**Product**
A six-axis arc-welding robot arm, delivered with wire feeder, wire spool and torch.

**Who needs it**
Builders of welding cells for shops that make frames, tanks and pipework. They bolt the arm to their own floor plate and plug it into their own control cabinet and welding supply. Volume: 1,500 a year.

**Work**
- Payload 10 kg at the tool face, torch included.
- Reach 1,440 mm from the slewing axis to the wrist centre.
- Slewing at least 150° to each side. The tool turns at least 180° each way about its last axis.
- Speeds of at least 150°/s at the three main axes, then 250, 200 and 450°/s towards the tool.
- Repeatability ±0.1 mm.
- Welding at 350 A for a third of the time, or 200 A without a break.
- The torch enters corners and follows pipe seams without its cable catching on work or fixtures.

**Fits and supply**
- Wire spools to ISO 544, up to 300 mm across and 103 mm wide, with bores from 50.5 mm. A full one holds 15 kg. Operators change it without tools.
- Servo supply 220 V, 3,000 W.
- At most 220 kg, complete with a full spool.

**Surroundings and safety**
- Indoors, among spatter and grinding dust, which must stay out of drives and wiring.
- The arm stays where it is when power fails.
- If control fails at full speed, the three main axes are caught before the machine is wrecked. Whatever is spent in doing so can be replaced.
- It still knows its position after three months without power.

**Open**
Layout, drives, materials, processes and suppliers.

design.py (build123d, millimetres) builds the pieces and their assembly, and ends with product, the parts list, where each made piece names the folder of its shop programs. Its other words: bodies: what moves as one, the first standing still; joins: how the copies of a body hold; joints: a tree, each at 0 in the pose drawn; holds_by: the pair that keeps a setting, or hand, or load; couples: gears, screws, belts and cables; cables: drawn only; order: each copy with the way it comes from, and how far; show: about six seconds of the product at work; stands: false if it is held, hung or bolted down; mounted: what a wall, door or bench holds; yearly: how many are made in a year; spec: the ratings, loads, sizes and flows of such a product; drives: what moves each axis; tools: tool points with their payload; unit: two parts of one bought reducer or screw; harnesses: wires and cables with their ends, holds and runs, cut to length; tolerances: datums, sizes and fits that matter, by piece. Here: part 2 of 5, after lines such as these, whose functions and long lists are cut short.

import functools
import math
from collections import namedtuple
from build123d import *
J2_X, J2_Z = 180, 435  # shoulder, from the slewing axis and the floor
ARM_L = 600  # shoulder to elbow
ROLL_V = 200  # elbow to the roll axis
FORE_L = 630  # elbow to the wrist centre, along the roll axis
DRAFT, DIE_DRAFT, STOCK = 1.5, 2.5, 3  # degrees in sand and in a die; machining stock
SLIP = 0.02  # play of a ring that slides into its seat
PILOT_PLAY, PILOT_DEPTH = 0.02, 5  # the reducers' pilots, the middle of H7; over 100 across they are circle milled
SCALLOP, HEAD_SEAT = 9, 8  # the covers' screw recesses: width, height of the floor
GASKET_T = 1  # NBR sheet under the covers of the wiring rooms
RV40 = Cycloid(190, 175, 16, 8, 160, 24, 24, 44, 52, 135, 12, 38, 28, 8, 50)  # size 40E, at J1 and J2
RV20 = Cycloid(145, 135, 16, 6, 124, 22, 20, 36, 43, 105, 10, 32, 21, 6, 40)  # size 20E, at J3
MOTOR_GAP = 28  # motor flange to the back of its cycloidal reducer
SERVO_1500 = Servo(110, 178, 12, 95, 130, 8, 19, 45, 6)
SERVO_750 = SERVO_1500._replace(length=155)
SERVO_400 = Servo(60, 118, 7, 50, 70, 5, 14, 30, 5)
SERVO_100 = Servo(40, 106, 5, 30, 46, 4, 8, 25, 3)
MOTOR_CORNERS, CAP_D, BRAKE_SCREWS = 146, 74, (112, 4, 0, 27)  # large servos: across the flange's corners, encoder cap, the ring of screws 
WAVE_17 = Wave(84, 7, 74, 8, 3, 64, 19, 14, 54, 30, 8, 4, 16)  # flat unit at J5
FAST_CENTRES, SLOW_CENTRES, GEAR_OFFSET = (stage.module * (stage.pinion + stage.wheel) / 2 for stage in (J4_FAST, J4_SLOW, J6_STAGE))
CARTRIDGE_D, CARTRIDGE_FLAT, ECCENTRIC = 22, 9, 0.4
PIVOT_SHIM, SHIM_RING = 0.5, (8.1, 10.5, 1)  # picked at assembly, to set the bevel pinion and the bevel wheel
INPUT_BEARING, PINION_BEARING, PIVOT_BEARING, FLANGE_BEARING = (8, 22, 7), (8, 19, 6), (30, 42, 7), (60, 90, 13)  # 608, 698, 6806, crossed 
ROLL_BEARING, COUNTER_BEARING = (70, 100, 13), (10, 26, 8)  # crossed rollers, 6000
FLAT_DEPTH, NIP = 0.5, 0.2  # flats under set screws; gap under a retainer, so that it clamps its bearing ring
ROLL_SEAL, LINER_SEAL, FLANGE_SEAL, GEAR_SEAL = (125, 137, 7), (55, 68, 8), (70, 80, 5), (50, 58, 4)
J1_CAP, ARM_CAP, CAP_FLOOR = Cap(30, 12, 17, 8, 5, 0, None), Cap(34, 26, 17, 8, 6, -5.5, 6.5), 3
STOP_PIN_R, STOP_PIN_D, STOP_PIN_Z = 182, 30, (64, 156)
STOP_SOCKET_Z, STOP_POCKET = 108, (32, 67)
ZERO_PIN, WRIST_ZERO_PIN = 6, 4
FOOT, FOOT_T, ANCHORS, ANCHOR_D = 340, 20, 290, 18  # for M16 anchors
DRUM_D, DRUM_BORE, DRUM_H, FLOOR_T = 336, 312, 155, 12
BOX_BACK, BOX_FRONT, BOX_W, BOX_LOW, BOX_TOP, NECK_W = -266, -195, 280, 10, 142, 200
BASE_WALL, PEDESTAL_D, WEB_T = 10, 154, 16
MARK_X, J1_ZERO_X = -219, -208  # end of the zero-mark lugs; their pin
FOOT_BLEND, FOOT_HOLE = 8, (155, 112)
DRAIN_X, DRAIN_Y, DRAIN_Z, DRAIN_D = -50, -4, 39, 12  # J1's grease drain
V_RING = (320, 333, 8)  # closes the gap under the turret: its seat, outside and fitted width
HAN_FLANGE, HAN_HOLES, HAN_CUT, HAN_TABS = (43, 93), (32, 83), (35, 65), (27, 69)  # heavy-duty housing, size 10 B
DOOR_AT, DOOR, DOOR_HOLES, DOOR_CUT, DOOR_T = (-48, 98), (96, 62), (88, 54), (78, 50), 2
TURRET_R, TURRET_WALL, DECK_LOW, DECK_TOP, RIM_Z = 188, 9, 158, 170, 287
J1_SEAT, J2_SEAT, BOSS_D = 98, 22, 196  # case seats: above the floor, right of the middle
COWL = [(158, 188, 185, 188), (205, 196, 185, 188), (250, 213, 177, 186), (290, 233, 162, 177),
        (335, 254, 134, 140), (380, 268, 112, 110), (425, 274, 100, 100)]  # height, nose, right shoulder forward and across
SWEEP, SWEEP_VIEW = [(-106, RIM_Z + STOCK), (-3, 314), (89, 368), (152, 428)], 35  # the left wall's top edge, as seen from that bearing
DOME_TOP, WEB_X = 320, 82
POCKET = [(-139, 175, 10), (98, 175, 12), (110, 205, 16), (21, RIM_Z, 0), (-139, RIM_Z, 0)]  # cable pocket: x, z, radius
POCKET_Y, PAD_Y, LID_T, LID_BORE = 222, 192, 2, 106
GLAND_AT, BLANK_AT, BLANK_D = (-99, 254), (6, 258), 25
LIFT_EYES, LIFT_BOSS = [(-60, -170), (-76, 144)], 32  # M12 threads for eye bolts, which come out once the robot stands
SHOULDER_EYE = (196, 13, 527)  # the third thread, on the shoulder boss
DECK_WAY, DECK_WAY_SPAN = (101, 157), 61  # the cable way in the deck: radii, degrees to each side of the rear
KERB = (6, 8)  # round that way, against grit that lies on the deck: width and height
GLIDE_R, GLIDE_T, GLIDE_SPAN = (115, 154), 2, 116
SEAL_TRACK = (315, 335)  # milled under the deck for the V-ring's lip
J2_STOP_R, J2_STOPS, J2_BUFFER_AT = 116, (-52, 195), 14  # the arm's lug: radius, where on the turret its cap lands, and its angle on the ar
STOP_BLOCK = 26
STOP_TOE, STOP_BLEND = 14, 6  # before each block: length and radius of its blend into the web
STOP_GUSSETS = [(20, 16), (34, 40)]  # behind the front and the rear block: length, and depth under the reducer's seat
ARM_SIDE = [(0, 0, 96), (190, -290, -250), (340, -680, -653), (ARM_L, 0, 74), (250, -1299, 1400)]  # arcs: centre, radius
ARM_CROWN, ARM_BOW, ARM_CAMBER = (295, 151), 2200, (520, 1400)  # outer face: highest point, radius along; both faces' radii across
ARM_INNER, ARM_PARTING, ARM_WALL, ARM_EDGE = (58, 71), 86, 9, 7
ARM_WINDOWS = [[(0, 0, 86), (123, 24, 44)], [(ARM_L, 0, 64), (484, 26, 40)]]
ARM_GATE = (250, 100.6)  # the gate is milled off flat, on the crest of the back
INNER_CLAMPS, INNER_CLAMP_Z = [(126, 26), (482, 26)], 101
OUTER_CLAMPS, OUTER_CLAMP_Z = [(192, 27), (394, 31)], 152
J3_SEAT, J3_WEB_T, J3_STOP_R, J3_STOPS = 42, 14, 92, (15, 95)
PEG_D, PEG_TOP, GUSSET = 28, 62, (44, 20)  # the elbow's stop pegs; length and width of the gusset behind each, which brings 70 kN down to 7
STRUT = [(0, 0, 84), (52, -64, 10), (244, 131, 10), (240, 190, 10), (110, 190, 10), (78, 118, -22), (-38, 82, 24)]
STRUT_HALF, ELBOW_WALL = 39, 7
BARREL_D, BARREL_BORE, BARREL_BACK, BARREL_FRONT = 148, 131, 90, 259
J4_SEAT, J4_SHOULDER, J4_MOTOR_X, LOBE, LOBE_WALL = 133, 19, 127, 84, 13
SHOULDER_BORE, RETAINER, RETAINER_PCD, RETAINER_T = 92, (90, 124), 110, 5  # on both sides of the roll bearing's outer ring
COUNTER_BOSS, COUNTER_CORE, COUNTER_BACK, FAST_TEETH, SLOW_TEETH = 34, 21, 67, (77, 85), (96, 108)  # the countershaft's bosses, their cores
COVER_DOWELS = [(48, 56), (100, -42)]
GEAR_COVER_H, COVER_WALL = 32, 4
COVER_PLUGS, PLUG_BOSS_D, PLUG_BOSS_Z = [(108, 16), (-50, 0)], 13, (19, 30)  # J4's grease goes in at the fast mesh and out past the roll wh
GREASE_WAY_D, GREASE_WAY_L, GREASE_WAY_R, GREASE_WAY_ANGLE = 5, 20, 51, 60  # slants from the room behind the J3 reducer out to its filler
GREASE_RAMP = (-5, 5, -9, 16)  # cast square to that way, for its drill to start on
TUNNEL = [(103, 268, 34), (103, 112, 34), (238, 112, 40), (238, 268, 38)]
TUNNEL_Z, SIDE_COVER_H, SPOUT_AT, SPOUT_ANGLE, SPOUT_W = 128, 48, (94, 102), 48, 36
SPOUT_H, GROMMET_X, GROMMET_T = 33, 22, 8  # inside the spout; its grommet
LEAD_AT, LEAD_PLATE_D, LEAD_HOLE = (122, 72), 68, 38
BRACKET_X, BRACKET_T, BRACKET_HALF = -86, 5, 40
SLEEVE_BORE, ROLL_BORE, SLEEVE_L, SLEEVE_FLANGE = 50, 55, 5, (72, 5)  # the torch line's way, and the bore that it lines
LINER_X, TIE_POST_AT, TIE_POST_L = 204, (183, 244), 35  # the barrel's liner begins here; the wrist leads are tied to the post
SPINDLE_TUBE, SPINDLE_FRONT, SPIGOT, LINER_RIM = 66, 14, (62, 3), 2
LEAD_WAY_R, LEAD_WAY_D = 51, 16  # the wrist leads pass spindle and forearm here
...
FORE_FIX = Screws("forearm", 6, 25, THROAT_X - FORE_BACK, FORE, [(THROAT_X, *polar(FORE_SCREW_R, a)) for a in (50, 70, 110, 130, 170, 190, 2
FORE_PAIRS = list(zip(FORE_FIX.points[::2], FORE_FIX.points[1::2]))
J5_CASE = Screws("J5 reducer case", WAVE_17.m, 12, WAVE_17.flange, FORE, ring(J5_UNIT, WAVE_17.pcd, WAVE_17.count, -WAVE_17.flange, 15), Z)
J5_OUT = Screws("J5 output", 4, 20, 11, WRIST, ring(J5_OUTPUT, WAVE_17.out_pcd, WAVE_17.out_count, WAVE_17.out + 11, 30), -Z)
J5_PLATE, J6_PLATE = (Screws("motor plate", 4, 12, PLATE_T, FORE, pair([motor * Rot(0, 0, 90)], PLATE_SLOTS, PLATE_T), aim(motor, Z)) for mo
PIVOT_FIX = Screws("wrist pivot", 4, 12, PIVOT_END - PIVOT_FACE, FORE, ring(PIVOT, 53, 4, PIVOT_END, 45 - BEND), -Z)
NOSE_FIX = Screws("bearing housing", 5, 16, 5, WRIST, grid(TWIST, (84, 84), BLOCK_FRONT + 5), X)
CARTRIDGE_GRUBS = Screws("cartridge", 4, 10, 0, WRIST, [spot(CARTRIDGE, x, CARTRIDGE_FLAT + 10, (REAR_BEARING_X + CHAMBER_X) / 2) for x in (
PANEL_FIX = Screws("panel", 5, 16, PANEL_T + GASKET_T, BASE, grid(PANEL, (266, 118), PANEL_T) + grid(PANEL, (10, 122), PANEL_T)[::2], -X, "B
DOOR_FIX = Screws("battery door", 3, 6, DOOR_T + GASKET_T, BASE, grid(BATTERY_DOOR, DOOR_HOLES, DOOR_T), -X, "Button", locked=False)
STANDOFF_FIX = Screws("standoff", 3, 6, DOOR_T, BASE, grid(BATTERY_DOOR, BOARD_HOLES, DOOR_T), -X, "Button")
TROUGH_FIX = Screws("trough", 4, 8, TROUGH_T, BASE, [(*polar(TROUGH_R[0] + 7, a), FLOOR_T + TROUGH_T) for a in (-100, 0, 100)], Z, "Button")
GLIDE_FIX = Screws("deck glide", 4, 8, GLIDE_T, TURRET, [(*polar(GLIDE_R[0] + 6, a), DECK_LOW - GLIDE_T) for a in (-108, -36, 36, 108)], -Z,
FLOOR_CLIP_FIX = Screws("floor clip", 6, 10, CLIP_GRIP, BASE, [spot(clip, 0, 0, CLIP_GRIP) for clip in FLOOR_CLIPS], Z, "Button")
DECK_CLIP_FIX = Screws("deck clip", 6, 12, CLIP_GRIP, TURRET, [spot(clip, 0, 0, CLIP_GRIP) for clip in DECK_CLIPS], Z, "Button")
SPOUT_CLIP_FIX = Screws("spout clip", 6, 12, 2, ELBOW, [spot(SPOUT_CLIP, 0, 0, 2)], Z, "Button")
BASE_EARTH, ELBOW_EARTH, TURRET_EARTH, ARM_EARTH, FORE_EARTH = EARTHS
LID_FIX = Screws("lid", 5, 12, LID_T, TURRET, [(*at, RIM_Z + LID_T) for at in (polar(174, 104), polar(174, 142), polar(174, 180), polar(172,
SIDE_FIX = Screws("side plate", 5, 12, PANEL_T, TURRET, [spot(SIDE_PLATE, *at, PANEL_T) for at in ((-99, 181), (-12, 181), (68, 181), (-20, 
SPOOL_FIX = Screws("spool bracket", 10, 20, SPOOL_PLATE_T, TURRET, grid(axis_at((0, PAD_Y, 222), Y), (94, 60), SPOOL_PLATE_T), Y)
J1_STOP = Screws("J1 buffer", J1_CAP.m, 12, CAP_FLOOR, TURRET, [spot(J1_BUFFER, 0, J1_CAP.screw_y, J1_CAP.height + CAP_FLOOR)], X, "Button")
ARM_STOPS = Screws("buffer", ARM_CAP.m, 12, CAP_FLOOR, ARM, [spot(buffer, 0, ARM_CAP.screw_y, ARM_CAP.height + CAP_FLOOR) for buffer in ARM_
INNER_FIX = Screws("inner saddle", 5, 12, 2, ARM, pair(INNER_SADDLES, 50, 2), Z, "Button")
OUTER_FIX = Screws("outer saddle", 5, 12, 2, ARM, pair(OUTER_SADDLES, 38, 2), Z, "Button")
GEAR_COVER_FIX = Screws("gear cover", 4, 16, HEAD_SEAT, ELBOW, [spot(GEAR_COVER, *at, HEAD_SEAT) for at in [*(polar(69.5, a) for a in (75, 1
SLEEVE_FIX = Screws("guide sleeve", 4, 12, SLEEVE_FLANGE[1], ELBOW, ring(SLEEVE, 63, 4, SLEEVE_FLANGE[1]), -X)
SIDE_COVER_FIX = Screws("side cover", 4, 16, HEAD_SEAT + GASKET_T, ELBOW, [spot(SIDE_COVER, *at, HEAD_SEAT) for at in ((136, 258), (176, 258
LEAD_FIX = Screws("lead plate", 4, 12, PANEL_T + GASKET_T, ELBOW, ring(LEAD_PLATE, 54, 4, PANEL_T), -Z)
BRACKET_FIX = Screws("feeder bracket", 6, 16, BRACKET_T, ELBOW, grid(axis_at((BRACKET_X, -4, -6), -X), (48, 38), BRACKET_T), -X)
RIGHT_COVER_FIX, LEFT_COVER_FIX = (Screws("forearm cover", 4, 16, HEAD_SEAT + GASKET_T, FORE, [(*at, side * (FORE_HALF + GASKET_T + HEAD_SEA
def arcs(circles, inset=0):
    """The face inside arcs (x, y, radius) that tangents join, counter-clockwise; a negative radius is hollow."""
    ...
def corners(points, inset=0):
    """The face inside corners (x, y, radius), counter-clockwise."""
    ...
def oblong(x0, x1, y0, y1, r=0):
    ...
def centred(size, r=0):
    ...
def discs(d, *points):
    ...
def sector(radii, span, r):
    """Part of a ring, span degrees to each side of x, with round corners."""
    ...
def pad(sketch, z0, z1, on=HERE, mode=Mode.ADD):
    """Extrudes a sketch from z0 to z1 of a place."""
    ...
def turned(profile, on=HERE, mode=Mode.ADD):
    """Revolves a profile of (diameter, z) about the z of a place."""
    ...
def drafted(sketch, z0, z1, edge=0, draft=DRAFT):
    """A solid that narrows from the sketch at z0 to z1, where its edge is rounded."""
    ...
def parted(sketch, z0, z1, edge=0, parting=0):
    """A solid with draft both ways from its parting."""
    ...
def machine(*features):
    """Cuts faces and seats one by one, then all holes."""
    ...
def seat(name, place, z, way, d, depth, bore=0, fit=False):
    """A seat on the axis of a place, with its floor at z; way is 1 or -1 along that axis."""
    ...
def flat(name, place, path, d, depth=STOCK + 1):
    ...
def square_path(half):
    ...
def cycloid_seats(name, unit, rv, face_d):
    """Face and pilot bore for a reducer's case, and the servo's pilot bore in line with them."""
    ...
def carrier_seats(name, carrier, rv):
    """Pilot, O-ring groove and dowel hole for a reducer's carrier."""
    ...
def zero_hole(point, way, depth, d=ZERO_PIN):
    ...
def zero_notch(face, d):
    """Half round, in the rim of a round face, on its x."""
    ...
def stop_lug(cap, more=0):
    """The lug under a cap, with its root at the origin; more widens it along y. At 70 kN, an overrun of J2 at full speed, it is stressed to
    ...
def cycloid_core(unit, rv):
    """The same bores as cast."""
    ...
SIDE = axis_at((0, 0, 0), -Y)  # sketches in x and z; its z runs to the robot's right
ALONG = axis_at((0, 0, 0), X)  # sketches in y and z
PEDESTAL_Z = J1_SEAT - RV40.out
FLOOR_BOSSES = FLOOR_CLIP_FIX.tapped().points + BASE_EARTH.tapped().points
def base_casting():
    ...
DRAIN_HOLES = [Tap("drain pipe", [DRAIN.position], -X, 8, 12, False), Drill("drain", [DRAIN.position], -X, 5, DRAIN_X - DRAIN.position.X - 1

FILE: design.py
BASE_CUTS = [
    flat("foot", axis_at((0, 0, 0), -Z), [(x * (-1) ** k, 70 * k - 140) for k in range(5) for x in (-215, 215)], 80),
    seat("screw face", J1_UNIT, RV40.out + WEB_T, 1, 122, STOCK + 1),
    J1_OUT.clear(),
    *carrier_seats("J1", J1_CARRIER, RV40), Drill("drain", [(DRAIN_X, DRAIN_Y, PEDESTAL_Z)], Z, 6, PEDESTAL_Z - DRAIN_Z + 3.5),
    zero_hole((J1_ZERO_X, 0, DRUM_H), Z, 13), TROUGH_FIX.tapped(),
    Groove("V-ring seat", [(0, 0, DECK_LOW - V_RING[2])], Z, V_RING[0] + 20, V_RING[2], V_RING[0]),
    flat("stop pin pocket", Pos(-STOP_PIN_R, 0, STOP_SOCKET_Z), (2 * grid(HERE, [size - 20 for size in STOP_POCKET]))[:5], 20, BOX_TOP + 1 - STOP_SOCKET_Z),
    Drill("stop pin", [(-STOP_PIN_R, 0, STOP_SOCKET_Z)], Z, STOP_PIN_D, STOP_SOCKET_Z - STOP_PIN_Z[0] + 8, STOP_SOCKET_Z - STOP_PIN_Z[0] + 7),
    Seat("anchor faces", grid(HERE, (ANCHORS, ANCHORS), FOOT_T - 2), Z, 34, 3),
    Drill("anchor", grid(HERE, (ANCHORS, ANCHORS)), -Z, ANCHOR_D, FOOT_T),
    Drill("locating pin", [(FOOT_HOLE[0], side * FOOT_HOLE[1], 0) for side in (1, -1)], -Z, 10, FOOT_T + 2, FOOT_T + 1),
    Tap("earth strap", [(-FOOT_HOLE[0], side * FOOT_HOLE[1], 0) for side in (1, -1)], -Z, 8, FOOT_T + 1, True),
    Seat("floor bosses", FLOOR_BOSSES, Z, 34, STOCK + 1), FLOOR_CLIP_FIX.tapped(), BASE_EARTH.tapped(),
    flat("panel face", PANEL_FACE, [(-190, 35), (190, 35), (190, -35), (-190, -35)], 80, 5), PANEL_FIX.tapped()]


def make_base():
    with BuildPart() as base:
        add(base_casting())
        machine(*BASE_CUTS, *DRAIN_HOLES)
    return base.part


def cowl(inset=0):
    """The turret's wall: round behind, drawn out to a nose on the left, and rounded in under the lower arm on the right."""
    sections, crease = [], J2_SEAT - STOCK - inset / 2
    for z, nose, shoulder, right in COWL:
        r, nose, shoulder, right = (size - inset for size in (TURRET_R, nose, shoulder, right))
        start, end = -math.degrees(math.asin(crease / r)), 360 - math.degrees(math.asin(crease / right))
        points = []
        for k in range(25):
            angle = start + (end - start) * k / 24
            c, s = polar(1, angle)
            points.append(Vector(c * (nose if angle < 90 else r if angle < 270 else shoulder), s * (r if angle < 180 else right), z))
        sections.append(Wire([Edge.make_spline(points, parameters=list(range(25))), Edge.make_line(points[-1], points[0])]))
    return Solid.make_loft(sections)


J2_ZERO = J2_UNIT * Rot(0, 0, 90 + J2_BUFFER_AT)  # toward the arm's lug, with the arm upright


def stop_gusset(length, depth, side):
    """Blends a J2 stop block into the web, and backs it on the side of y that is away from the blow"""
    half, inner, outer, web = STOP_BLOCK / 2, J2_STOP_R - 15, J2_STOP_R + 9, -STOCK - 1
    toe, heel = -half - STOP_TOE, half + length
    with BuildPart() as gusset:
        pad(corners([(toe, -50, 0), (heel, -50, 0), (heel, web, 0), (half, 20, 0), (2 - half, 20, 0), (-half, -1, STOP_BLEND), (toe, web, 0)]), 0, 2 * outer, ALONG)
        pad(corners([(inner, toe, 0), (outer, 1 - half, 5), (outer, half, 5), (outer - 5, heel, 5), (inner, heel, 0)]), -60, 60, mode=Mode.INTERSECT)
        pad(corners([(inner, -depth, 0), (outer + 1, -15, 0), (outer + 1, 30, 0), (inner, 30, 0)]), -60, 60, SIDE, Mode.INTERSECT)
    return gusset.part if side > 0 else gusset.part.mirror(Plane.XZ)


@functools.cache
def turret_casting():
    right, left, rim = J2_SEAT - STOCK, STOCK - J2_MOTOR.position.Y, RIM_Z + STOCK
    with BuildPart() as room:
        add(cowl(TURRET_WALL))
        split(bisect_by=Plane.XY.offset(DECK_TOP))
        pad(oblong(WEB_X, 300, DECK_LOW, J2_Z), right - 14, right, SIDE, CUT)  # web under the shoulder boss
        pad(oblong(WEB_X, WEB_X + 14, DECK_LOW, J2_Z), left, right, SIDE, CUT)  # its rear rib
        pad(oblong(WEB_X - 13, 300, DOME_TOP - TURRET_WALL, J2_Z), right, 200, SIDE, CUT)
        pad(discs(22, *LID_FIX.points[:4]), RIM_Z - 24, J2_Z, mode=CUT)
        pad(discs(LIFT_BOSS + 4, LIFT_EYES[1]), RIM_Z - 24, J2_Z, mode=CUT)
        for x in (-47, 47):
            pad(oblong(x - 13, x + 13, DECK_LOW, 268, 8), -PAD_Y, 26 - PAD_Y, SIDE, CUT)
    with BuildPart() as above:
        with BuildSketch(Plane.XZ.rotated((0, 0, SWEEP_VIEW - 90))):
            with BuildLine():
                Spline(*SWEEP, tangents=((1, 0), (0.8, 1)))
                Polyline(SWEEP[-1], (-220, SWEEP[-1][1]), (-220, rim), SWEEP[0])
            make_face()
        extrude(amount=300, both=True)
        split(bisect_by=Plane.XZ.offset(left), keep=Keep.BOTTOM)
    with BuildPart() as turret:
        add(cowl())
        pad(corners([*POCKET[:3], (18, rim, 0), (-139, rim, 0)]), 100, POCKET_Y + STOCK, SIDE)
        for x in (-47, 47):  # pads for the spool bracket
            pad(oblong(x - 13, x + 13, 177, 267, 12), -PAD_Y - STOCK, 20 - PAD_Y, SIDE)
        add(room.part, mode=CUT)
        add(above.part, mode=CUT)
        pad(corners([(-200, rim, 0), (24, rim, 0), (WEB_X, DOME_TOP + 3, 0), (WEB_X, J2_Z, 0), (-200, J2_Z, 0)]), left, 250, SIDE, CUT)
        pad(oblong(0, 200, DOME_TOP, J2_Z), right, 250, SIDE, CUT)
        pad(corners([(x, z, 18) for x, z, _ in POCKET], 12), 100, POCKET_Y + 10, SIDE, CUT)
        pad(oblong(-20, 20, -38, 20, 12), -20, 8, axis_at((56, -POCKET_Y, 254), (1, 0, 1), (-1, 0, 1)), CUT)  # the harness leaves here
        pad(oblong(MARK_X, 6 - TURRET_R, -20, 20, 5), 168, 185)  # zero-mark lug
        hub = [(0, J1_SEAT - STOCK, 0), (BOSS_D / 2, J1_SEAT - STOCK, 0), (BOSS_D / 2, DECK_LOW, 16), (126, DECK_LOW, 0), (126, DECK_LOW + 1, 0), (0, DECK_LOW + 1, 0)]
        revolve(SIDE * corners(hub), Axis.Z)
        pad(discs(RV40.pilot - 2), J1_MOTOR.position.Z - STOCK, DECK_TOP + 1, mode=CUT)
        pad(servo_outline(SERVO_1500), -STOCK, STOCK + 1, J1_MOTOR)
        turned([(0, STOCK), (BOSS_D, STOCK), (BOSS_D, left - J2_SEAT + 5), (BOSS_D - 4, left - J2_SEAT + 1.5), (BOSS_D - 12, left - J2_SEAT), (0, left - J2_SEAT)], J2_UNIT)
        pad(centred((SERVO_1500.side + 6,) * 2, 16) + arcs([(0, -PLUG_R, 9), (0, 20 - PLUG_R, 16)]), -STOCK, STOCK + 1, J2_MOTOR)  # square pad under the J2 servo
        for angle, side, gusset in zip(J2_STOPS, (-1, 1), STOP_GUSSETS):
            stop = J2_UNIT * Rot(0, 0, angle) * Pos(0, side * (ARM_CAP.lug / 2 + ARM_CAP.cheek + STOP_BLOCK / 2), 0)
            pad(oblong(J2_STOP_R - 16, J2_STOP_R + 10, -STOP_BLOCK / 2, STOP_BLOCK / 2, 5), -16, 22, stop)
            pad(corners([(80, -44, 0), (J2_STOP_R + 6, -15, 0), (J2_STOP_R + 6, -STOCK - 1, 0), (80, -STOCK - 1, 0)]), -12, 12, stop * SIDE)
            add(stop * stop_gusset(*gusset, side))
        pad(oblong(BOSS_D / 2 - 8, J2_STOP_R + 14, -13, 13, 5), -STOCK - 17, -STOCK - 1, J2_ZERO)
        add(J1_BUFFER * stop_lug(J1_CAP, 4))
        pad(discs(LIFT_BOSS - 4, LIFT_EYES[0]), RIM_Z - 24, rim)
        cycloid_core(J1_UNIT, RV40)
        cycloid_core(J2_UNIT, RV40)
        turned([(SEAL_TRACK[0] + 2, DECK_LOW + 1), (SEAL_TRACK[0] + 3, DECK_LOW - STOCK), (SEAL_TRACK[1] - 3, DECK_LOW - STOCK), (SEAL_TRACK[1] - 2, DECK_LOW + 1)])
        pad(Rot(0, 0, 180) * sector((DECK_WAY[0] - KERB[0], DECK_WAY[1] + KERB[0]), DECK_WAY_SPAN + 3, 12), DECK_TOP - 1, DECK_TOP + KERB[1])
        pad(Rot(0, 0, 180) * sector(DECK_WAY, DECK_WAY_SPAN, 8), DECK_LOW - 20, DECK_TOP + KERB[1], mode=CUT)
        for clip in DECK_CLIPS:
            pad(arcs([(0, 0, 8), (-24, 0, 11)]), -14, STOCK, clip)
        pad(discs(16, *TURRET_EARTH.points), DECK_TOP - 1, DECK_TOP + 3 + STOCK)
    return turret.part


TURRET_CUTS = [
    *cycloid_seats("J1", J1_UNIT, RV40, BOSS_D + 4), J1_CASE.tapped(), J1_STOP.tapped(), GLIDE_FIX.tapped(), zero_hole((J1_ZERO_X, 0, 168), -Z, 19),
    Groove("seal track", [(0, 0, DECK_LOW)], -Z, SEAL_TRACK[1], STOCK + 1, SEAL_TRACK[0]),
    Seat("clip and earth faces", DECK_CLIP_FIX.tapped().points + TURRET_EARTH.tapped().points, Z, 24, STOCK + 1), DECK_CLIP_FIX.tapped(through=14), TURRET_EARTH.tapped(),
    *cycloid_seats("J2", J2_UNIT, RV40, BOSS_D + 4), J2_CASE.tapped(), zero_hole(spot(J2_ZERO, J2_STOP_R + ARM_CAP.pin_y, 0, -STOCK - 1), -Y, 18),
    flat("pocket face", SIDE_PLATE, [(-180, 203), (150, 203), (150, 261), (-180, 261)], 63), SIDE_FIX.tapped(),
    seat("J2 servo face", J2_MOTOR, 0, -1, MOTOR_CORNERS + 10, STOCK + 1, SERVO_1500.pilot - 2 * STOCK), J2_FIX.tapped(), J2_FILLER.tapped(through=MOTOR_GAP - 2),
    flat("spool pads", axis_at((0, PAD_Y, 222), Y), [(-100, 24), (100, 24), (100, -24), (-100, -24)], 63), SPOOL_FIX.tapped(),
    flat("J1 servo face", J1_MOTOR * Rot(180, 0, 0), square_path(39), 40), J1_FIX.tapped(),
    Seat("plug faces", J1_PLUG.tapped().points, Z, 18, STOCK + 1), J1_PLUG.tapped(through=J1_PLUG_WALL),
    flat("lid face", LID, [(-34, 120), (-32, 180), *(polar(178, a) for a in range(114, 223, 12)), (-126, -140), (-126, -212), (0, -212), (0, -178), (-100, -178), (-100, -146), (0, -150)], 40),
    Seat("eye bolt faces", [(*at, RIM_Z) for at in LIFT_EYES], Z, LIFT_BOSS + 8, STOCK + 1), Tap("eye bolt", [(*at, RIM_Z) for at in LIFT_EYES], Z, 12, 24, True),
    Seat("shoulder eye face", [SHOULDER_EYE], Z, LIFT_BOSS, 7), Tap("shoulder eye bolt", [SHOULDER_EYE], Z, 12, 22, False),
    *LID_FIX.partly_through(12, lambda p: p.Y < -TURRET_R)]


def make_turret():
    with BuildPart() as turret:
        add(turret_casting())
        machine(*TURRET_CUTS)
    return turret.part


def arm_blank(inset, stations):
    """The lower arm: a bowed outline between a crowned outer face and a nearly flat inner one."""
    (crown_x, crown_z), middle = ARM_CROWN, 25
    with BuildPart() as arm:
        for x in stations:
            high = crown_z - inset - (x - crown_x) ** 2 / (2 * ARM_BOW)
            low = ARM_INNER[0] + inset + (ARM_INNER[1] - ARM_INNER[0]) * x / ARM_L
            with BuildSketch(Plane.YZ.offset(x)):
                with BuildLine():
                    outer = Spline(*((middle + y, high - y**2 / (2 * ARM_CAMBER[0])) for y in (-135, 0, 135)))
                    inner = Spline(*((middle + y, low + y**2 / (2 * ARM_CAMBER[1])) for y in (-135, 0, 135)))
                    Line(outer @ 0, inner @ 0)
                    Line(outer @ 1, inner @ 1)
                make_face()
        loft()
        add(parted(arcs(ARM_SIDE, inset), 40, 160, parting=ARM_PARTING), mode=Mode.INTERSECT)
    return arm.part


ARM_WEBS = (J2_SEAT + RV40.out + WEB_T, J3_SEAT + RV20.out + J3_WEB_T)


@functools.cache
def arm_room():
    """The tunnel for the harness, and the two open recesses that it joins."""
    with BuildPart() as room:
        add(arm_blank(ARM_WALL, (104, 314, 524)))
        for window, floor in zip(ARM_WINDOWS, ARM_WEBS):
            add(drafted(arcs(window, -1), 160, floor - 1, 4))
        for (x, _, r), floor in zip((window[0] for window in ARM_WINDOWS), ARM_WEBS):
            pad(discs(1.5 * r, (x, 0)), 0, floor + STOCK, mode=CUT)
        for x, y in INNER_CLAMPS:
            pad(oblong(x - 10, x + 10, y - 32, y + 32, 9), 0, INNER_CLAMP_Z + STOCK, mode=CUT)
        for x, y in OUTER_CLAMPS:
            pad(oblong(x - 9, x + 9, y - 28, y + 28, 8), OUTER_CLAMP_Z - 18, 200, mode=CUT)
        pad(discs(20, *ARM_EARTH.points), 0, INNER_CLAMP_Z + STOCK, mode=CUT)
    return room.part


@functools.cache
def arm_solid():
    with BuildPart() as arm:
        add(arm_blank(0, (-120, ARM_CROWN[0], 710)))
        fillet([edge for face in arm.faces().sort_by(SortBy.AREA)[-2:] for edge in face.edges()], ARM_EDGE)
        add([drafted(oblong(x - 11, x + 11, y - 29, y + 29, 10), 140, OUTER_CLAMP_Z + STOCK, draft=5) for x, y in OUTER_CLAMPS])
        for buffer in ARM_BUFFERS:
            add([buffer * drafted(centred((ARM_CAP.lug + 2 * ARM_CAP.cheek + 4, 32), 4), buffer.position.Z - 78, 0, draft=3), buffer * stop_lug(ARM_CAP)])
        add(drafted(discs(RV40.pilot), 50, J2_SEAT + RV40.out - PILOT_DEPTH - STOCK), mode=CUT)
        add(drafted(discs(RV20.pilot, (ARM_L, 0)), 66, J3_SEAT + RV20.out - PILOT_DEPTH - STOCK), mode=CUT)
    return arm.part


@functools.cache
def arm_casting():
    with BuildPart() as arm:
        add(arm_solid())
        add(arm_room(), mode=CUT)
    return arm.part


ARM_CUTS = [
    flat("gate stub", Pos(*ARM_GATE, ARM_PARTING), [(-42, 6, -6), (42, 6, -6)], 12, 24),
    seat("J2 skirt", J2_CARRIER, RV40.out - PILOT_DEPTH, -1, RV40.pilot + 6, 16, RV40.out_d), seat("J2 hub face", J2_CARRIER, RV40.out - PILOT_DEPTH, -1, RV40.out_d, STOCK + 1),
    seat("J3 skirt", J3_CARRIER, RV20.out - PILOT_DEPTH, -1, RV20.pilot + 6, 12, RV20.out_d), seat("J3 hub face", J3_CARRIER, RV20.out - PILOT_DEPTH, -1, RV20.out_d, STOCK + 1),
    *carrier_seats("J2", J2_CARRIER, RV40), *carrier_seats("J3", J3_CARRIER, RV20),
    ARM_STOPS.tapped(), *(zero_hole(spot(buffer, 0, ARM_CAP.pin_y, ARM_CAP.height), -Z, 12) for buffer in ARM_BUFFERS),
    seat("J2 screw face", HERE, ARM_WEBS[0], 1, 134, STOCK + 1), J2_OUT.clear(), J2_PLUG.tapped(through=WEB_T),
    seat("J3 screw face", Pos(ARM_L, 0, 0), ARM_WEBS[1], 1, 100, STOCK + 1), J3_OUT.clear(), J3_PLUG.tapped(through=J3_WEB_T),
    Seat("inner saddle face", [s.position for s in INNER_SADDLES], Z, 68, STOCK + 1), INNER_FIX.tapped(),
    Seat("earth face", ARM_EARTH.tapped().points, Z, 22, STOCK + 1), ARM_EARTH.tapped(),
    Seat("outer saddle face", [s.position for s in OUTER_SADDLES], Z, 64, STOCK + 1), OUTER_FIX.tapped()]


def make_lower_arm():
    with BuildPart() as arm:
        add(arm_casting())
        machine(*ARM_CUTS)
    return arm.part


def gear_case(inset=0):
    """Outline of the J4 gear case: the roll barrel, and a lobe for the servo along x."""
    x, y = LOBE_X + LOBE / 2 - 28, LOBE / 2 - 28
    return arcs([(0, 0, BARREL_D / 2 + 1), (x, -y, 28), (x, y, 28)], inset)


ELBOW_PADS = [(x, ROLL_V + BARREL_D / 2 + 3, z) for x in (128, 198) for z in (-28, 28)]  # for the user's equipment


@functools.cache
def elbow_room():
    """The cable room under the side cover, the hollow strut and the barrel."""
    with BuildPart() as room:
        pad(corners(TUNNEL, ELBOW_WALL + 2), 0, TUNNEL_Z + 10)
        pad(oblong(0, J4_SEAT + J4_SHOULDER, 0, 300), 0, BARREL_D / 2 + 2, mode=CUT)
        pad(oblong(-40, 5, -7, 20, 4), -BARREL_D / 2 - 2, STOCK, TIE_POST, CUT)
        pad(discs(14, *SIDE_COVER_FIX.points), TUNNEL_Z - 22, TUNNEL_Z + 10, mode=CUT)
        pad(oblong(-30, 66, -10, 44), -18, 10, SPOUT_CLIP, CUT)
        pad(corners([(106, 4, 8), (226, 124, 8), (226, 160, 4), (J4_SEAT + J4_SHOULDER, 160, 4), (J4_SEAT + J4_SHOULDER, 120, 6), (112, 118, 6), (84, 64, 8)]),
            ELBOW_WALL - STRUT_HALF, STRUT_HALF - ELBOW_WALL)  # the strut is hollow
        pad(discs(BARREL_BORE), J4_SEAT + J4_SHOULDER, BARREL_FRONT + 10, ROLL)
    return room.part


@functools.cache
def stop_peg():
    """Blended into the strut, with its gusset along x, on the side away from the blow."""
    r, (length, width) = PEG_D / 2, GUSSET
    with BuildPart() as peg:
        add(drafted(arcs([(0, 0, width / 2), (length, 0, width / 2 - 2)]), STRUT_HALF - 6, PEG_TOP - 4, draft=3))
        split(bisect_by=Plane((r - 4, 0, PEG_TOP - 4), z_dir=(-1, 0, -2.2)))
        revolve(SIDE * corners([(0, 0, 0), (r + 4, 0, 0), (r + 3, STRUT_HALF - 0.5, 0), (r, STRUT_HALF + 3, 6), (r - 1, PEG_TOP, 3), (0, PEG_TOP, 0)]), Axis.Z)
    return peg.part

@functools.cache
def elbow_casting():
    with BuildPart() as elbow:
        add(parted(arcs(STRUT), -STRUT_HALF, STRUT_HALF, 7))
        pad(discs(BARREL_D), BARREL_BACK + 5, BARREL_FRONT + STOCK, ROLL)
        fillet(elbow.edges(Select.NEW), 6)
        add(drafted(corners(TUNNEL), 10, TUNNEL_Z + STOCK, draft=1.1))
        pad(corners([(2, -22, 0), (38, -22, 20), (58, -40, 0), (60, 37, 0), (43, 22, 20), (2, 22, 0)]), TUNNEL_Z - 10, TUNNEL_Z + STOCK, SPOUT)  # lip under the cover's spout
        pad(gear_case(), BARREL_BACK - J4_MOTOR_X, STOCK, GEAR_COVER)
        pad(centred((66, 66), 8), -STOCK, 2, J4_MOTOR)
        add([drafted(discs(RV20.od + 6), 30, J3_SEAT + STOCK), drafted(discs(LEAD_PLATE_D + 3, LEAD_AT), -20, -J3_SEAT - STOCK)])
        add([Pos(*polar(J3_STOP_R, a), 0) * Rot(0, 0, a + turn) * stop_peg() for a, turn in zip(J3_STOPS, (102, -102))])
        add(parted(oblong(-11, 11, -J3_STOP_R - 14, -72, 6), -4, STRUT_HALF, 2))  # zero-pin lug
        add([drafted(arcs([(*a, 6), (*b, 6)]), 3 - STRUT_HALF, -STRUT_HALF - 4, 3, 10) for a, b in (((146, 92), (222, 150)), ((8, 84), (82, 86)))])  # ribs
        pad(oblong(-44, 40, -STRUT_HALF + 1, STRUT_HALF - 1, 8), BRACKET_X - STOCK, -60, ALONG)
        pad(discs(20, *((x, -z) for x, _, z in ELBOW_PADS)), ROLL_V + 55, ELBOW_PADS[0][1] + STOCK, axis_at((0, 0, 0), Y))
        add(elbow_room(), mode=CUT)
        pad(discs(MOTOR_CORNERS + 6), -60, -STOCK, J3_MOTOR, CUT)
        cycloid_core(J3_UNIT, RV20)
        pad(oblong(*GREASE_RAMP), 0, 10, GREASE_WAY, CUT)
        pad(discs(BARREL_BORE - STOCK), BARREL_BACK - 10, J4_SEAT - STOCK, ROLL, CUT)
        pad(oblong(0, LOBE_X + 35, -33, 33, 14), BARREL_BACK - 10, CASE_FLOOR, GEAR_CASE, CUT)
        pad(discs(COUNTER_BOSS), CASE_FLOOR - STOCK, J4_MOTOR_X - 1, COUNTER)
        pad(discs(COUNTER_BOSS) & oblong(-COUNTER_BOSS, -1, -COUNTER_BOSS, COUNTER_BOSS), CASE_FLOOR, J4_SEAT, COUNTER)
        pad(discs(COUNTER_CORE), BARREL_BACK, CASE_FLOOR + COUNTER_BEARING[2] + 1.5, COUNTER, CUT)
        pad(discs(SHOULDER_BORE - 2 * STOCK), BARREL_BACK, BARREL_FRONT, ROLL, CUT)
        pad(discs(SERVO_400.pilot - 2 * STOCK), -10, LOBE_WALL + 1, J4_MOTOR, CUT)
        pad(discs(LEAD_HOLE, LEAD_AT), -60, 0, mode=CUT)
    return elbow.part


def cover_dowels(face, way):
    return Drill("cover dowel", [spot(face, at) for at in COVER_DOWELS], aim(face, Z * way), TOOL_PIN, 7, 6)


def counter_seat(face, depth):
    """For a bearing of the countershaft; the cored pocket leaves room under its inner ring."""
    return [seat("countershaft boss", face, 0, 1, COUNTER_BOSS + 3, STOCK + 1, COUNTER_CORE), seat("countershaft bearing seat", face, -depth, 1, COUNTER_BEARING[1], depth, COUNTER_CORE, True)]


TIE_POST_HOLE = Tap("tie post", [TIE_POST.position], Z, 4, 10, False)
GREASE_WAY_HOLE = Drill("J3 grease way", [spot(GREASE_WAY, 0, 0, STOCK)], aim(GREASE_WAY, Z), GREASE_WAY_D, GREASE_WAY_L)
ELBOW_CUTS = [
    *cycloid_seats("J3", J3_UNIT, RV20, RV20.od + 9), J3_CASE.tapped(),
    flat("side cover face", SIDE_FACE, [(30, 112), (280, 112), (280, 180), (55, 180), (55, 245), (280, 245)], 80), SIDE_COVER_FIX.tapped(), SPOUT_CLIP_FIX.tapped(), ELBOW_EARTH.tapped(),
    seat("J3 servo face", J3_MOTOR, 0, -1, MOTOR_CORNERS + 3, STOCK + 1, SERVO_750.pilot - 2 * STOCK), J3_FIX.tapped(), J3_FILLER.tapped(),
    seat("lead plate face", LEAD_FACE, 0, 1, LEAD_PLATE_D + 6, STOCK + 1, LEAD_HOLE), LEAD_FIX.tapped(through=12),
    flat("gear cover face", GEAR_COVER, [(185, 30), (130, 36), *(polar(63, a) for a in range(60, 301, 20)), (130, -36), (152, -25), (152, 30), (60, 42), (30, 0), (60, -42), (130, -36)], 40),
    GEAR_COVER_FIX.tapped(), Tap(J4_FIX.name, ring(J4_MOTOR, SERVO_400.pcd, 4, LOBE_WALL, 45), -X, J4_FIX.m, LOBE_WALL + STOCK, True), cover_dowels(GEAR_COVER, 1),
    seat("J4 gear room", ROLL, CASE_FLOOR, -1, BARREL_BORE, CASE_FLOOR - BARREL_BACK, 2 * SLOW_CENTRES - COUNTER_BOSS),
    seat("roll bearing way", ROLL, J4_SEAT + NIP, -1, ROLL_BEARING[1] + 8, J4_SEAT + NIP - CASE_FLOOR + STOCK, SHOULDER_BORE - 2 * STOCK),
    flat("retainer face", GEAR_COVER * Pos(0, 0, BARREL_BACK - J4_SEAT - NIP), [polar(RETAINER_PCD / 2, a) for a in range(19, 342, 14)], 16), J4_CASE.tapped(),
    seat("roll bearing seat", ROLL, SPINDLE_X, -1, ROLL_BEARING[1], ROLL_BEARING[2] - NIP, SHOULDER_BORE - 2 * STOCK, True),
    seat("shoulder bore", ROLL, J4_SEAT + J4_SHOULDER + 1, -1, SHOULDER_BORE, J4_SHOULDER + 1 - ROLL_BEARING[2], SHOULDER_BORE - 2 * STOCK),
    *counter_seat(COUNTER * axis_at((0, 0, CASE_FLOOR), -Z), COUNTER_BEARING[2]),
    seat("J4 servo pilot", J4_MOTOR, -STOCK - 1, 1, SERVO_400.pilot, LOBE_WALL + STOCK + 1, SERVO_400.pilot - 2 * STOCK, True),
    Seat("bracket face", [(BRACKET_X, -2, 0)], -X, 112, STOCK + 1),
    *BRACKET_FIX.partly_through(18, lambda p: p.Z < 0),
    flat("J4 servo face", J4_MOTOR * Rot(180, 0, 0), square_path(18), 40),
    seat("barrel face", ROLL, BARREL_FRONT, 1, BARREL_D + 4, STOCK + 1, BARREL_BORE),
    seat("seat of liner and seal", ROLL, LINER_X, 1, ROLL_SEAL[1], BARREL_FRONT - LINER_X, BARREL_BORE, True), zero_notch(ROLL * Pos(0, 0, BARREL_FRONT), BARREL_D),
    zero_hole((0, -J3_STOP_R - ARM_CAP.pin_y, STRUT_HALF), Z, STRUT_HALF + 6), Drill("stop boss", [(*polar(J3_STOP_R, a), PEG_TOP) for a in J3_STOPS], Z, 10, 6),
    Seat("tie post face", [TIE_POST.position], Z, 16, STOCK + 1),
    Seat("equipment pads", ELBOW_PADS, Y, 24, STOCK + 1), Tap("equipment", ELBOW_PADS, Y, 6, 9, False)]


def make_elbow_housing():
    with BuildPart() as elbow:
        add(elbow_casting())
        machine(*ELBOW_CUTS, TIE_POST_HOLE, GREASE_WAY_HOLE)
    return elbow.part


def scallops(outline, holes, width, z0, z1):
    """Drafted slots from a cover's screw holes out through its nearest edge; width is theirs at the screw heads."""
    slots, width = [], width + 2 * abs(z0 - HEAD_SEAT) * math.tan(math.radians(DIE_DRAFT))
    for hole in (Vector(tuple(p)[:2]) for p in holes):
        outward = outline.wire().closest_points(hole)[0] - hole
        slots.append(axis_at(hole, Z, outward) * drafted(arcs([(0, 0, width / 2), (12, 0, width / 2 + 1)]), z0, z1, draft=DIE_DRAFT))
    return slots


GEAR_COVER_HOLES = GEAR_COVER_FIX.clear(GEAR_COVER).points
COVER_BOSS_Z = 16  # the faces of the bosses inside, for the liner's seal and the countershaft's bearing


@functools.cache
def gear_dome():
    with BuildPart() as dome:
        add(drafted(gear_case(), -STOCK, 11, draft=DIE_DRAFT))
        add(drafted(gear_case(1.2), 11, GEAR_COVER_H - 1, 6, 22))
        add(drafted(discs(SLEEVE_FLANGE[0] + 4), GEAR_COVER_H - 2, GEAR_COVER_H + 2, draft=DIE_DRAFT))
        add(scallops(gear_case(), GEAR_COVER_HOLES, SCALLOP, GEAR_COVER_H, HEAD_SEAT + 1.5), mode=CUT)
    return dome.part


@functools.cache
def gear_cover_casting():
    with BuildPart() as room:
        add(drafted(gear_case(6), -STOCK - 1, GEAR_COVER_H - 7, 4, 14))
        add(scallops(gear_case(), GEAR_COVER_HOLES, SCALLOP + 7, GEAR_COVER_H, -STOCK - 2), mode=CUT)
        add([drafted(discs(13, at), GEAR_COVER_H - 6, -STOCK - 2, draft=DIE_DRAFT) for at in COVER_DOWELS], mode=CUT)
        add([drafted(discs(d, (x, 0)), GEAR_COVER_H - 6, COVER_BOSS_Z - 2, draft=DIE_DRAFT) for d, x in ((LINER_SEAL[1] + 9, 0), (COUNTER_BOSS + 1, SLOW_CENTRES))], mode=CUT)
        add([drafted(discs(PLUG_BOSS_D, at), GEAR_COVER_H - 6, PLUG_BOSS_Z[0], draft=DIE_DRAFT) for at in COVER_PLUGS], mode=CUT)
        add(drafted(discs(LINER_SEAL[1] - 4), 0, COVER_BOSS_Z + LINER_SEAL[2] - 2, draft=DIE_DRAFT))
        add(drafted(discs(COUNTER_CORE + 1, (SLOW_CENTRES, 0)), COVER_BOSS_Z - 3, BARREL_BACK - COUNTER_BACK + 1.5, draft=DIE_DRAFT))
        add(drafted(discs(SLEEVE_BORE), 20, GEAR_COVER_H + 3, draft=DIE_DRAFT))
    with BuildPart() as cover:
        add(gear_dome())
        add(room.part, mode=CUT)
    return cover.part


GEAR_COVER_CUTS = [
    flat("joint face", Rot(180, 0, 0), [(-120, 38), (205, 38), (205, -38), (-120, -38)], 80),
    seat("sleeve face", HERE, GEAR_COVER_H, 1, SLEEVE_FLANGE[0] + 8, STOCK, SLEEVE_BORE - 2), seat("sleeve bore", HERE, GEAR_COVER_H - 9, 1, ROLL_BORE + 1, 9, SLEEVE_BORE - 2, True),
    seat("seal boss", HERE, COVER_BOSS_Z, -1, LINER_SEAL[1] + 11, STOCK, SLEEVE_BORE), seat("seal seat", HERE, COVER_BOSS_Z + LINER_SEAL[2], -1, *LINER_SEAL[1:], SLEEVE_BORE - 2, True),
    *counter_seat(axis_at((SLOW_CENTRES, 0, COVER_BOSS_Z), -Z), BARREL_BACK - COVER_BOSS_Z - COUNTER_BACK + NIP), cover_dowels(HERE, -1),
    Seat("plug faces", J4_PLUGS.tapped(GEAR_COVER).points, Z, 10, 2), J4_PLUGS.tapped(GEAR_COVER, PLUG_BOSS_Z[1] - PLUG_BOSS_Z[0]),
    SLEEVE_FIX.tapped(GEAR_COVER, 8), GEAR_COVER_FIX.sunk(8, 2, GEAR_COVER), GEAR_COVER_FIX.from_below(GEAR_COVER, 2)]


def make_gear_cover():
    """Closes the greased J4 gears on a dowel and a diamond pin; liquid gasket seals it and the servo's flange."""
    with BuildPart() as cover:
        add(gear_cover_casting())
        machine(*GEAR_COVER_CUTS)
    return cover.part


@functools.cache
def side_dome():
    with BuildPart() as dome:
        add(drafted(corners(TUNNEL, 2), -STOCK, SIDE_COVER_H, 24, 5))
        add(SPOUT * drafted(oblong(-30, 80, -22, 22, 21), -STOCK, 37, 18, DIE_DRAFT))
        fillet([edge for edge in dome.edges(Select.NEW) if edge.center().Z > 1 - STOCK], 20)
        split(bisect_by=Plane(SPOUT * axis_at((2, 0, 0), (1, 0, -0.05))))
        add(scallops(corners(TUNNEL), SIDE_COVER_FIX.points, SCALLOP, SIDE_COVER_H, HEAD_SEAT + 1.5), mode=CUT)
    return dome.part


@functools.cache
def side_cover_casting():
    with BuildPart() as room:
        add(drafted(corners(TUNNEL, COVER_WALL + 2), -STOCK - 1, SIDE_COVER_H - COVER_WALL, 20, 5))
        add(SPOUT * drafted(oblong(-30, 76, -SPOUT_W / 2, SPOUT_W / 2, 17), -STOCK - 1, SPOUT_H, 14, DIE_DRAFT))
        add(scallops(corners(TUNNEL), SIDE_COVER_FIX.points, SCALLOP + 7, SIDE_COVER_H, -STOCK - 2), mode=CUT)
    with BuildPart() as cover:
        add(side_dome())
        add(room.part, mode=CUT)
    return cover.part


SIDE_COVER_CUTS = [flat("joint face", Rot(180, 0, 0), [(30, -112), (280, -112), (280, -180), (55, -180), (55, -245), (280, -245)], 80),
                   SIDE_COVER_FIX.sunk(8, 2, SIDE_COVER), SIDE_COVER_FIX.from_below(SIDE_COVER, 2)]


def make_elbow_side_cover():
    with BuildPart() as cover:
        add(side_cover_casting())
        machine(*SIDE_COVER_CUTS)
    return cover.part


def throat(grow=0):
    """The open way for the torch line under the forearm's bridge and between its two beams."""
    with BuildPart() as way:
        for x, half in ((THROAT_X - grow, THROAT_HALF), (510, FORK_HALF - 2)):
            with BuildSketch(Plane.YZ.offset(x)):
                add(oblong(-130, CEILING + grow, -half - grow, half + grow, 14 + grow))
        loft(ruled=True)
        pad(oblong(BRIDGE_END - grow, 780, -FORK_HALF - grow, FORK_HALF + grow, 40 + grow), -140, 140, SIDE)
    return way.part


@functools.cache
def forearm_casting():
    half = FORE_HALF + STOCK
    with BuildPart() as room:
        pad(arcs(FORE_SIDE, FORE_WALL), -half, half)
        pad(oblong(0, THROAT_X, -50, 120), -FORK_HALF - 12, FORK_HALF + 12, mode=CUT)
        add(throat(FORE_WALL), mode=CUT)
        for side, motor in ((1, J5_MOTOR), (-1, J6_MOTOR)):
            pad(discs(10, *COVER_HOLES), side * (FORK_HALF + 3), side * half, mode=CUT)
            for x in (-PLATE_SLOTS / 2, PLATE_SLOTS / 2):  # ledges for the motor plates
                pad(oblong(x - 6, x + 6, *sorted((side * 32, -side * 40))), -14, STOCK, motor, CUT)
        pad(discs(PIVOT_FLANGE + 2), FORK_HALF, LEDGE_Z + STOCK, PIVOT, CUT)
    with BuildPart() as forearm:
        turned([(0, FORE_BACK - STOCK), (BARREL_D, FORE_BACK - STOCK), (BARREL_D, FORE_BACK + 6), (168, 330), (168, 375), (0, 375)], ALONG)
        pad(corners([(FORE_BACK - 3, -84, 0), (400, -120, 0), (400, 8, 0), (345, 6, 110)]), -100, 100, mode=CUT)
        add(parted(arcs(FORE_SIDE, -2.25), -half, half))
        add([parted(discs(d, at), -FORE_HALF + 2, FORE_HALF - 2) for d, at in ((17, (466, -16)), (13, (FORE_L + 57, 4)))])  # bosses under the beams, zero-mark tabs on their noses
        add(throat(), mode=CUT)
        for heads in FORE_PAIRS:  # stock for the screw faces
            pad(arcs([(p.Y, p.Z, FORE_SCREW_FACE / 2 - 1) for p in heads]), THROAT_X - 1, THROAT_X + STOCK, ALONG)
        pad(discs(J5_BOSS, (FORE_L, 0)), J5_BOSS_Z, FORK_HALF + 1)
        pad(discs(14, (455, 0)), -91, -84, SIDE)  # zero-mark boss
        add(room.part, mode=CUT)
        pad(discs(WAVE_17.od + 1 - 2 * STOCK), -20, -STOCK, J5_UNIT, CUT)
        pad(discs(WAVE_17.body - 2 * STOCK), -20, 20, J5_UNIT, CUT)
        pad(discs(PIVOT_PILOT - 2 * STOCK), FORK_HALF - 1, half, PIVOT, CUT)
        pad(discs(ROLL_BORE), FORE_BACK - 10, THROAT_X + 1, ALONG, CUT)
    return forearm.part


FORE_RIM = [(215, 62), (470, 62), (735, 25), (735, -25), (470, -5), (215, -5)]
FOREARM_CUTS = [
    flat("right cover face", Pos(0, 0, FORE_HALF), FORE_RIM, 80), RIGHT_COVER_FIX.tapped(),
    Flat("left cover face", [Vector(*p, -FORE_HALF) for p in FORE_RIM], -Z, 80, STOCK + 1), LEFT_COVER_FIX.tapped(),
    *(flat("ledge", motor, [(x, -8), (x, 8)], 16) for motor in (J5_MOTOR, J6_MOTOR) for x in (-PLATE_SLOTS / 2, PLATE_SLOTS / 2)),
    J5_PLATE.tapped(through=14), J6_PLATE.tapped(through=14), flat("earth face", J5_MOTOR, [(PLATE_SLOTS / 2, -8), (PLATE_SLOTS / 2, -19)], 16), FORE_EARTH.tapped(),
    zero_notch(axis_at((FORE_BACK, 0, 0), -X), BARREL_D), zero_hole(J5_ZERO.position, -Z, FORE_WALL + 2, WRIST_ZERO_PIN),
    seat("J5 case room", J5_UNIT, 0, -1, WAVE_17.od + 1, 13, WAVE_17.body - 2 * STOCK),
    seat("J5 case pilot", J5_UNIT, J5_SEAT - J5_BOSS_Z + 1, -1, WAVE_17.body, J5_SEAT - J5_BOSS_Z + 1, WAVE_17.body - 2 * STOCK, True), J5_CASE.tapped(through=J5_SEAT - J5_BOSS_Z),
    seat("pivot face", PIVOT, PIVOT_FACE, 1, PIVOT_FLANGE + 6, STOCK + 1, PIVOT_PILOT - 2 * STOCK),
    seat("pivot pilot", PIVOT, FORK_HALF - 1, 1, PIVOT_PILOT, PIVOT_FACE - FORK_HALF + 1, PIVOT_PILOT - 2 * STOCK, True), PIVOT_FIX.tapped(through=PIVOT_FACE - FORK_HALF),
    seat("back face", ALONG, FORE_BACK, -1, BARREL_D + 4, STOCK + 1, ROLL_BORE),
    seat("spindle pilot", ALONG, FORE_BACK + SPIGOT[1] + LINER_RIM + NIP, -1, SPIGOT[0], SPIGOT[1] + LINER_RIM + NIP, ROLL_BORE, True),
    FORE_FIX.from_below(), *(Flat("screw face", heads, X, FORE_SCREW_FACE, STOCK + 1) for heads in FORE_PAIRS),
    Seat("lead way", [(THROAT_X + 1, LEAD_WAY_R, 0)], -X, LEAD_WAY_D, FORE_FIX.grip + 1)]


def make_forearm():
    with BuildPart() as forearm:
        add(forearm_casting())
        machine(*FOREARM_CUTS)
    return forearm.part


@functools.cache
def forearm_dome(side):
    with BuildPart() as dome:
        add(drafted(arcs(FORE_SIDE), -side * STOCK, side * COVER_H, COVER_EDGE, DIE_DRAFT))
        add([slot if side > 0 else slot.mirror(Plane.XY) for slot in scallops(arcs(FORE_SIDE), COVER_HOLES, SCALLOP, COVER_H + 1, HEAD_SEAT + 1.5)], mode=CUT)
    return dome.part


@functools.cache
def forearm_cover_casting(side):
    with BuildPart() as room:
        add(drafted(arcs(FORE_SIDE, COVER_WALL), -STOCK - 1, COVER_H - COVER_WALL + 0.5, COVER_EDGE - COVER_WALL, DIE_DRAFT))
        add(scallops(arcs(FORE_SIDE), COVER_HOLES, SCALLOP + 7, COVER_H, -STOCK - 2), mode=CUT)
        if side < 0:
            mirror(about=Plane.XY, mode=Mode.REPLACE)
    with BuildPart() as cover:
        add(forearm_dome(side))
        add(room.part, mode=CUT)
    return cover.part


def forearm_cover_cuts(side):
    screws, place = (RIGHT_COVER_FIX if side > 0 else LEFT_COVER_FIX), Pos(0, 0, side * (FORE_HALF + GASKET_T))
    return [Flat("joint face", [Vector(*p) for p in FORE_RIM], Z * -side, 80, STOCK + 1), screws.sunk(8, 2, place), screws.from_below(place, 2)]


def forearm_cover(side):
    with BuildPart() as cover:
        add(forearm_cover_casting(side))
        machine(*forearm_cover_cuts(side))
    return cover.part


def make_right_forearm_cover():
    return forearm_cover(1)


def make_left_forearm_cover():
    return forearm_cover(-1)


@functools.cache
def wrist_solid():
    """Parted through both its axes, with draft along y."""
    cheek = arcs([(0, 0, CHEEK_R), (BLOCK_BACK + 6, -34, 6), (BLOCK_BACK + 6, 34, 6)])
    side = [(BLOCK / 2, BLOCK / 2 - 0.7, BLOCK_R), (0, BLOCK / 2 + 0.6, 0), (-BLOCK / 2, BLOCK / 2 - 0.7, BLOCK_R)]
    with BuildPart() as cheeks:
        add([drafted(cheek, RIGHT_CHEEK[1] + 1, RIGHT_CHEEK[0] - 1, 4), drafted(cheek, LEFT_FACE - STOCK - 1, LEFT_CHEEK[1], 4)])
        add(SIDE * parted(oblong(-BLOCK, BLOCK, LEFT_FACE - STOCK - 0.5, RIGHT_CHEEK[1]), -BLOCK, BLOCK), mode=Mode.INTERSECT)
    with BuildPart() as boss:
        add(drafted(discs(WAVE_17.body), RIGHT_CHEEK[1] - 2, RIGHT_FACE + STOCK + 1))
        add(SIDE * parted(oblong(-BLOCK, BLOCK, 0, RIGHT_FACE + STOCK + 0.5), -BLOCK, BLOCK), mode=Mode.INTERSECT)
    with BuildPart() as wrist:
        pad(corners(side + [(-y, -z, r) for y, z, r in side]), BLOCK_BACK - 2, BLOCK_FRONT + STOCK + 2, ALONG)
        fillet(wrist.faces().sort_by(Axis.X)[0].edges(), 8)
        add(SIDE * parted(oblong(BLOCK_BACK - 1, BLOCK_FRONT + STOCK + 0.8, -BLOCK, BLOCK), -BLOCK, BLOCK), mode=Mode.INTERSECT)
        add([cheeks.part, boss.part])
    return wrist.part


@functools.cache
def wrist_casting():
    with BuildPart() as wrist:
        add(wrist_solid())
        pad(discs(TOOL_BORE), BLOCK_BACK - 2, BLOCK_FRONT, ALONG, CUT)
        pad(discs(CHAMBER_D - 2 * STOCK), CHAMBER_X + STOCK, BLOCK_FRONT + STOCK + 1, ALONG, CUT)
        pad(discs(NOSE_SPIGOT - 2 * STOCK), BEARING_X + STOCK, BLOCK_FRONT + STOCK + 1, ALONG, CUT)
        pad(discs(CROSS_BORE - 2 * STOCK), LEFT_FACE - STOCK - 1, 0, mode=CUT)
    return wrist.part


PIVOT_FLOOR = LEFT_CHEEK[0] + PIVOT_BEARING[2] + PIVOT_SHIM  # the bearing has room to follow the shim
CARTRIDGE_HOLES = [CARTRIDGE_GRUBS.clear(start=-23, d=5.5), CARTRIDGE_GRUBS.tapped(through=11)]
WRIST_CUTS = [
    seat("right cheek", HERE, RIGHT_FACE, 1, WAVE_17.body + 1, STOCK + 1),
    seat("room for the fork's boss", HERE, RIGHT_FACE, 1, J5_BOSS + 2 * BOSS_ROOM, BLOCK / 2 + 2 - RIGHT_FACE, WAVE_17.body),
    seat("output pilot", J5_OUTPUT, WAVE_17.out, -1, WAVE_17.out_d, RIGHT_FACE - J5_SEAT + WAVE_17.out, fit=True),
    J5_OUT.from_below(more=2),
    flat("left cheek", axis_at((0, 0, LEFT_FACE), -Z), [(-80, 22), (100, 22), (100, -22), (-80, -22)], 63, STOCK + 2),
    seat("pivot bearing seat", HERE, PIVOT_FLOOR, -1, PIVOT_BEARING[1] + SLIP, PIVOT_FLOOR - LEFT_FACE, CROSS_BORE - 2 * STOCK, True),
    seat("cross bore", HERE, LEFT_CHEEK[1] + 1, -1, CROSS_BORE, LEFT_CHEEK[1] + 1 - PIVOT_FLOOR, CROSS_BORE - 2 * STOCK), zero_hole((*J5_ZERO_AT, LEFT_FACE), -Z, 8, WRIST_ZERO_PIN),
    seat("screw face", HERE, RIGHT_CHEEK[0] + 1, -1, CROSS_BORE - 1, 3),
    flat("front face", TWIST * Pos(0, 0, BLOCK_FRONT), [(-100, 30), (100, 30), (100, -30), (-100, -30)], 63),
    seat("bearing housing pilot", TWIST, BEARING_X, 1, NOSE_SPIGOT, BLOCK_FRONT - BEARING_X, CHAMBER_D - 2 * STOCK, True),
    seat("gear chamber", TWIST, CHAMBER_X, 1, CHAMBER_D, BEARING_X - CHAMBER_X, TOOL_BORE),
    seat("seal seat", TWIST, CHAMBER_X - GEAR_SEAL[2], 1, GEAR_SEAL[1], GEAR_SEAL[2], TOOL_BORE, True),
    seat("collar room", TWIST, BLOCK_BACK - 1.5, 1, GEAR_SEAL[0] + 2, 3.5, TOOL_BORE),
    seat("pinion room", CARTRIDGE, CHAMBER_X, 1, CARTRIDGE_D + 4.5, BLOCK_FRONT - CHAMBER_X),
    seat("cartridge seat", CARTRIDGE, REAR_BEARING_X, 1, CARTRIDGE_D, CHAMBER_X - REAR_BEARING_X, fit=True),
    Drill("pinion shaft", [spot(PINION, 0, 0, REAR_BEARING_X)], X, 16, 4), NOSE_FIX.tapped(),
    Seat("plug faces", WRIST_PLUGS.tapped().points, Y, 10, 3), WRIST_PLUGS.tapped(through=22)]


def make_wrist_housing():
    with BuildPart() as wrist:
        add(wrist_casting())
        machine(*WRIST_CUTS, *CARTRIDGE_HOLES)
    return wrist.part


def servo_outline(servo):
    """A servo's square flange with its corners turned off."""
    with BuildSketch() as sketch:
        Rectangle(servo.side, servo.side)
        Circle(servo.side * MOTOR_CORNERS / SERVO_1500.side / 2, mode=Mode.INTERSECT)
    return sketch.sketch


# ================================================================ Sheet pieces
def pierce(screws, place, d=None):
    """Clearance holes for a set of screws, in the sketch of the sheet that lies at place."""
    add(discs(d or METRIC[screws.m].clear, *screws.clear(place).points), mode=CUT)


def on_panel(port):
    return tuple(spot(PANEL.inverse(), port.position))[:2]


def panel_blank():
    with BuildSketch() as blank:
        RectangleRounded(BOX_W - 2, BOX_TOP - BOX_LOW, 4)
        with Locations(on_panel(MOTOR_SOCKET), on_panel(CODER_INLET)):
            RectangleRounded(HAN_CUT[0] + 1, HAN_CUT[1] + 1, 1.5, mode=CUT)
        with Locations(on_panel(BATTERY_DOOR)):
            RectangleRounded(*DOOR_CUT, 2, mode=CUT)
        for port, d in ((WELD_SOCKET, 30.5), (FEED_SOCKET, 20.5), (GAS_INLET, 14.5), (DRAIN, DRAIN_D + 1)):
            add(discs(d, on_panel(port)), mode=CUT)
        pierce(PANEL_FIX, PANEL)
    return blank.sketch


def door_blank():
    with BuildSketch() as blank:
        RectangleRounded(*DOOR, 4)
        pierce(DOOR_FIX, BATTERY_DOOR)
        pierce(STANDOFF_FIX, BATTERY_DOOR)
    return blank.sketch

def lid_blank():
    with BuildSketch() as blank:
        Circle(TURRET_R)
        add(oblong(-20, 200, -200, 200), mode=CUT)
        add(oblong(-52, 20, 96, 156, 14), mode=CUT)  # the servo leads rise here
        add(oblong(POCKET[0][0], 8, -POCKET_Y, -122, 6))
        Circle(LID_BORE / 2, mode=CUT)
        add(discs(9, *ring(J1_MOTOR, *BRAKE_SCREWS)), mode=CUT)
        add(discs(LIFT_BOSS, *LIFT_EYES), mode=CUT)
        pierce(LID_FIX, LID)
    return blank.sketch


def side_plate_blank():
    with BuildSketch() as blank:
        add(corners([(x, z, r or 4) for x, z, r in POCKET]))
        add(discs(32.5, GLAND_AT), mode=CUT)  # M32 gland
        add(discs(BLANK_D, BLANK_AT), mode=CUT)
        pierce(SIDE_FIX, SIDE_PLATE)
    return blank.sketch


def lead_plate_blank():
    with BuildSketch() as blank:
        Circle(LEAD_PLATE_D / 2)
        Circle(25.5 / 2, mode=CUT)  # M25 gland
        pierce(LEAD_FIX, LEAD_PLATE)
    return blank.sketch


def retainer_blank():
    """Clamps the roll bearing's split outer ring; its flat passes the countershaft's boss"""
    with BuildSketch() as blank:
        Circle(RETAINER[1] / 2)
        Circle(RETAINER[0] / 2, mode=CUT)
        add(oblong(ROLL_BEARING[1] / 2 + 1, RETAINER[1], -RETAINER[1], RETAINER[1]), mode=CUT)
        pierce(J4_CASE, GEAR_CASE)
    return blank.sketch


def motor_plate_blank():
    """Slotted, to tension a wrist belt"""
    with BuildSketch() as blank:
        RectangleRounded(*PLATE, 5)
        add(servo_outline(SERVO_100))
        Circle(SERVO_100.pilot / 2 + 0.2, mode=CUT)
        with GridLocations(PLATE_SLOTS, 0, 2, 1):
            SlotCenterToCenter(3, METRIC[J5_PLATE.m].clear, mode=CUT)
    return blank.sketch


def glide_blank():
    """Lines the deck over the cable loops"""
    with BuildSketch() as blank:
        add(sector(GLIDE_R, GLIDE_SPAN, 5))
        pierce(GLIDE_FIX, HERE)
    return blank.sketch
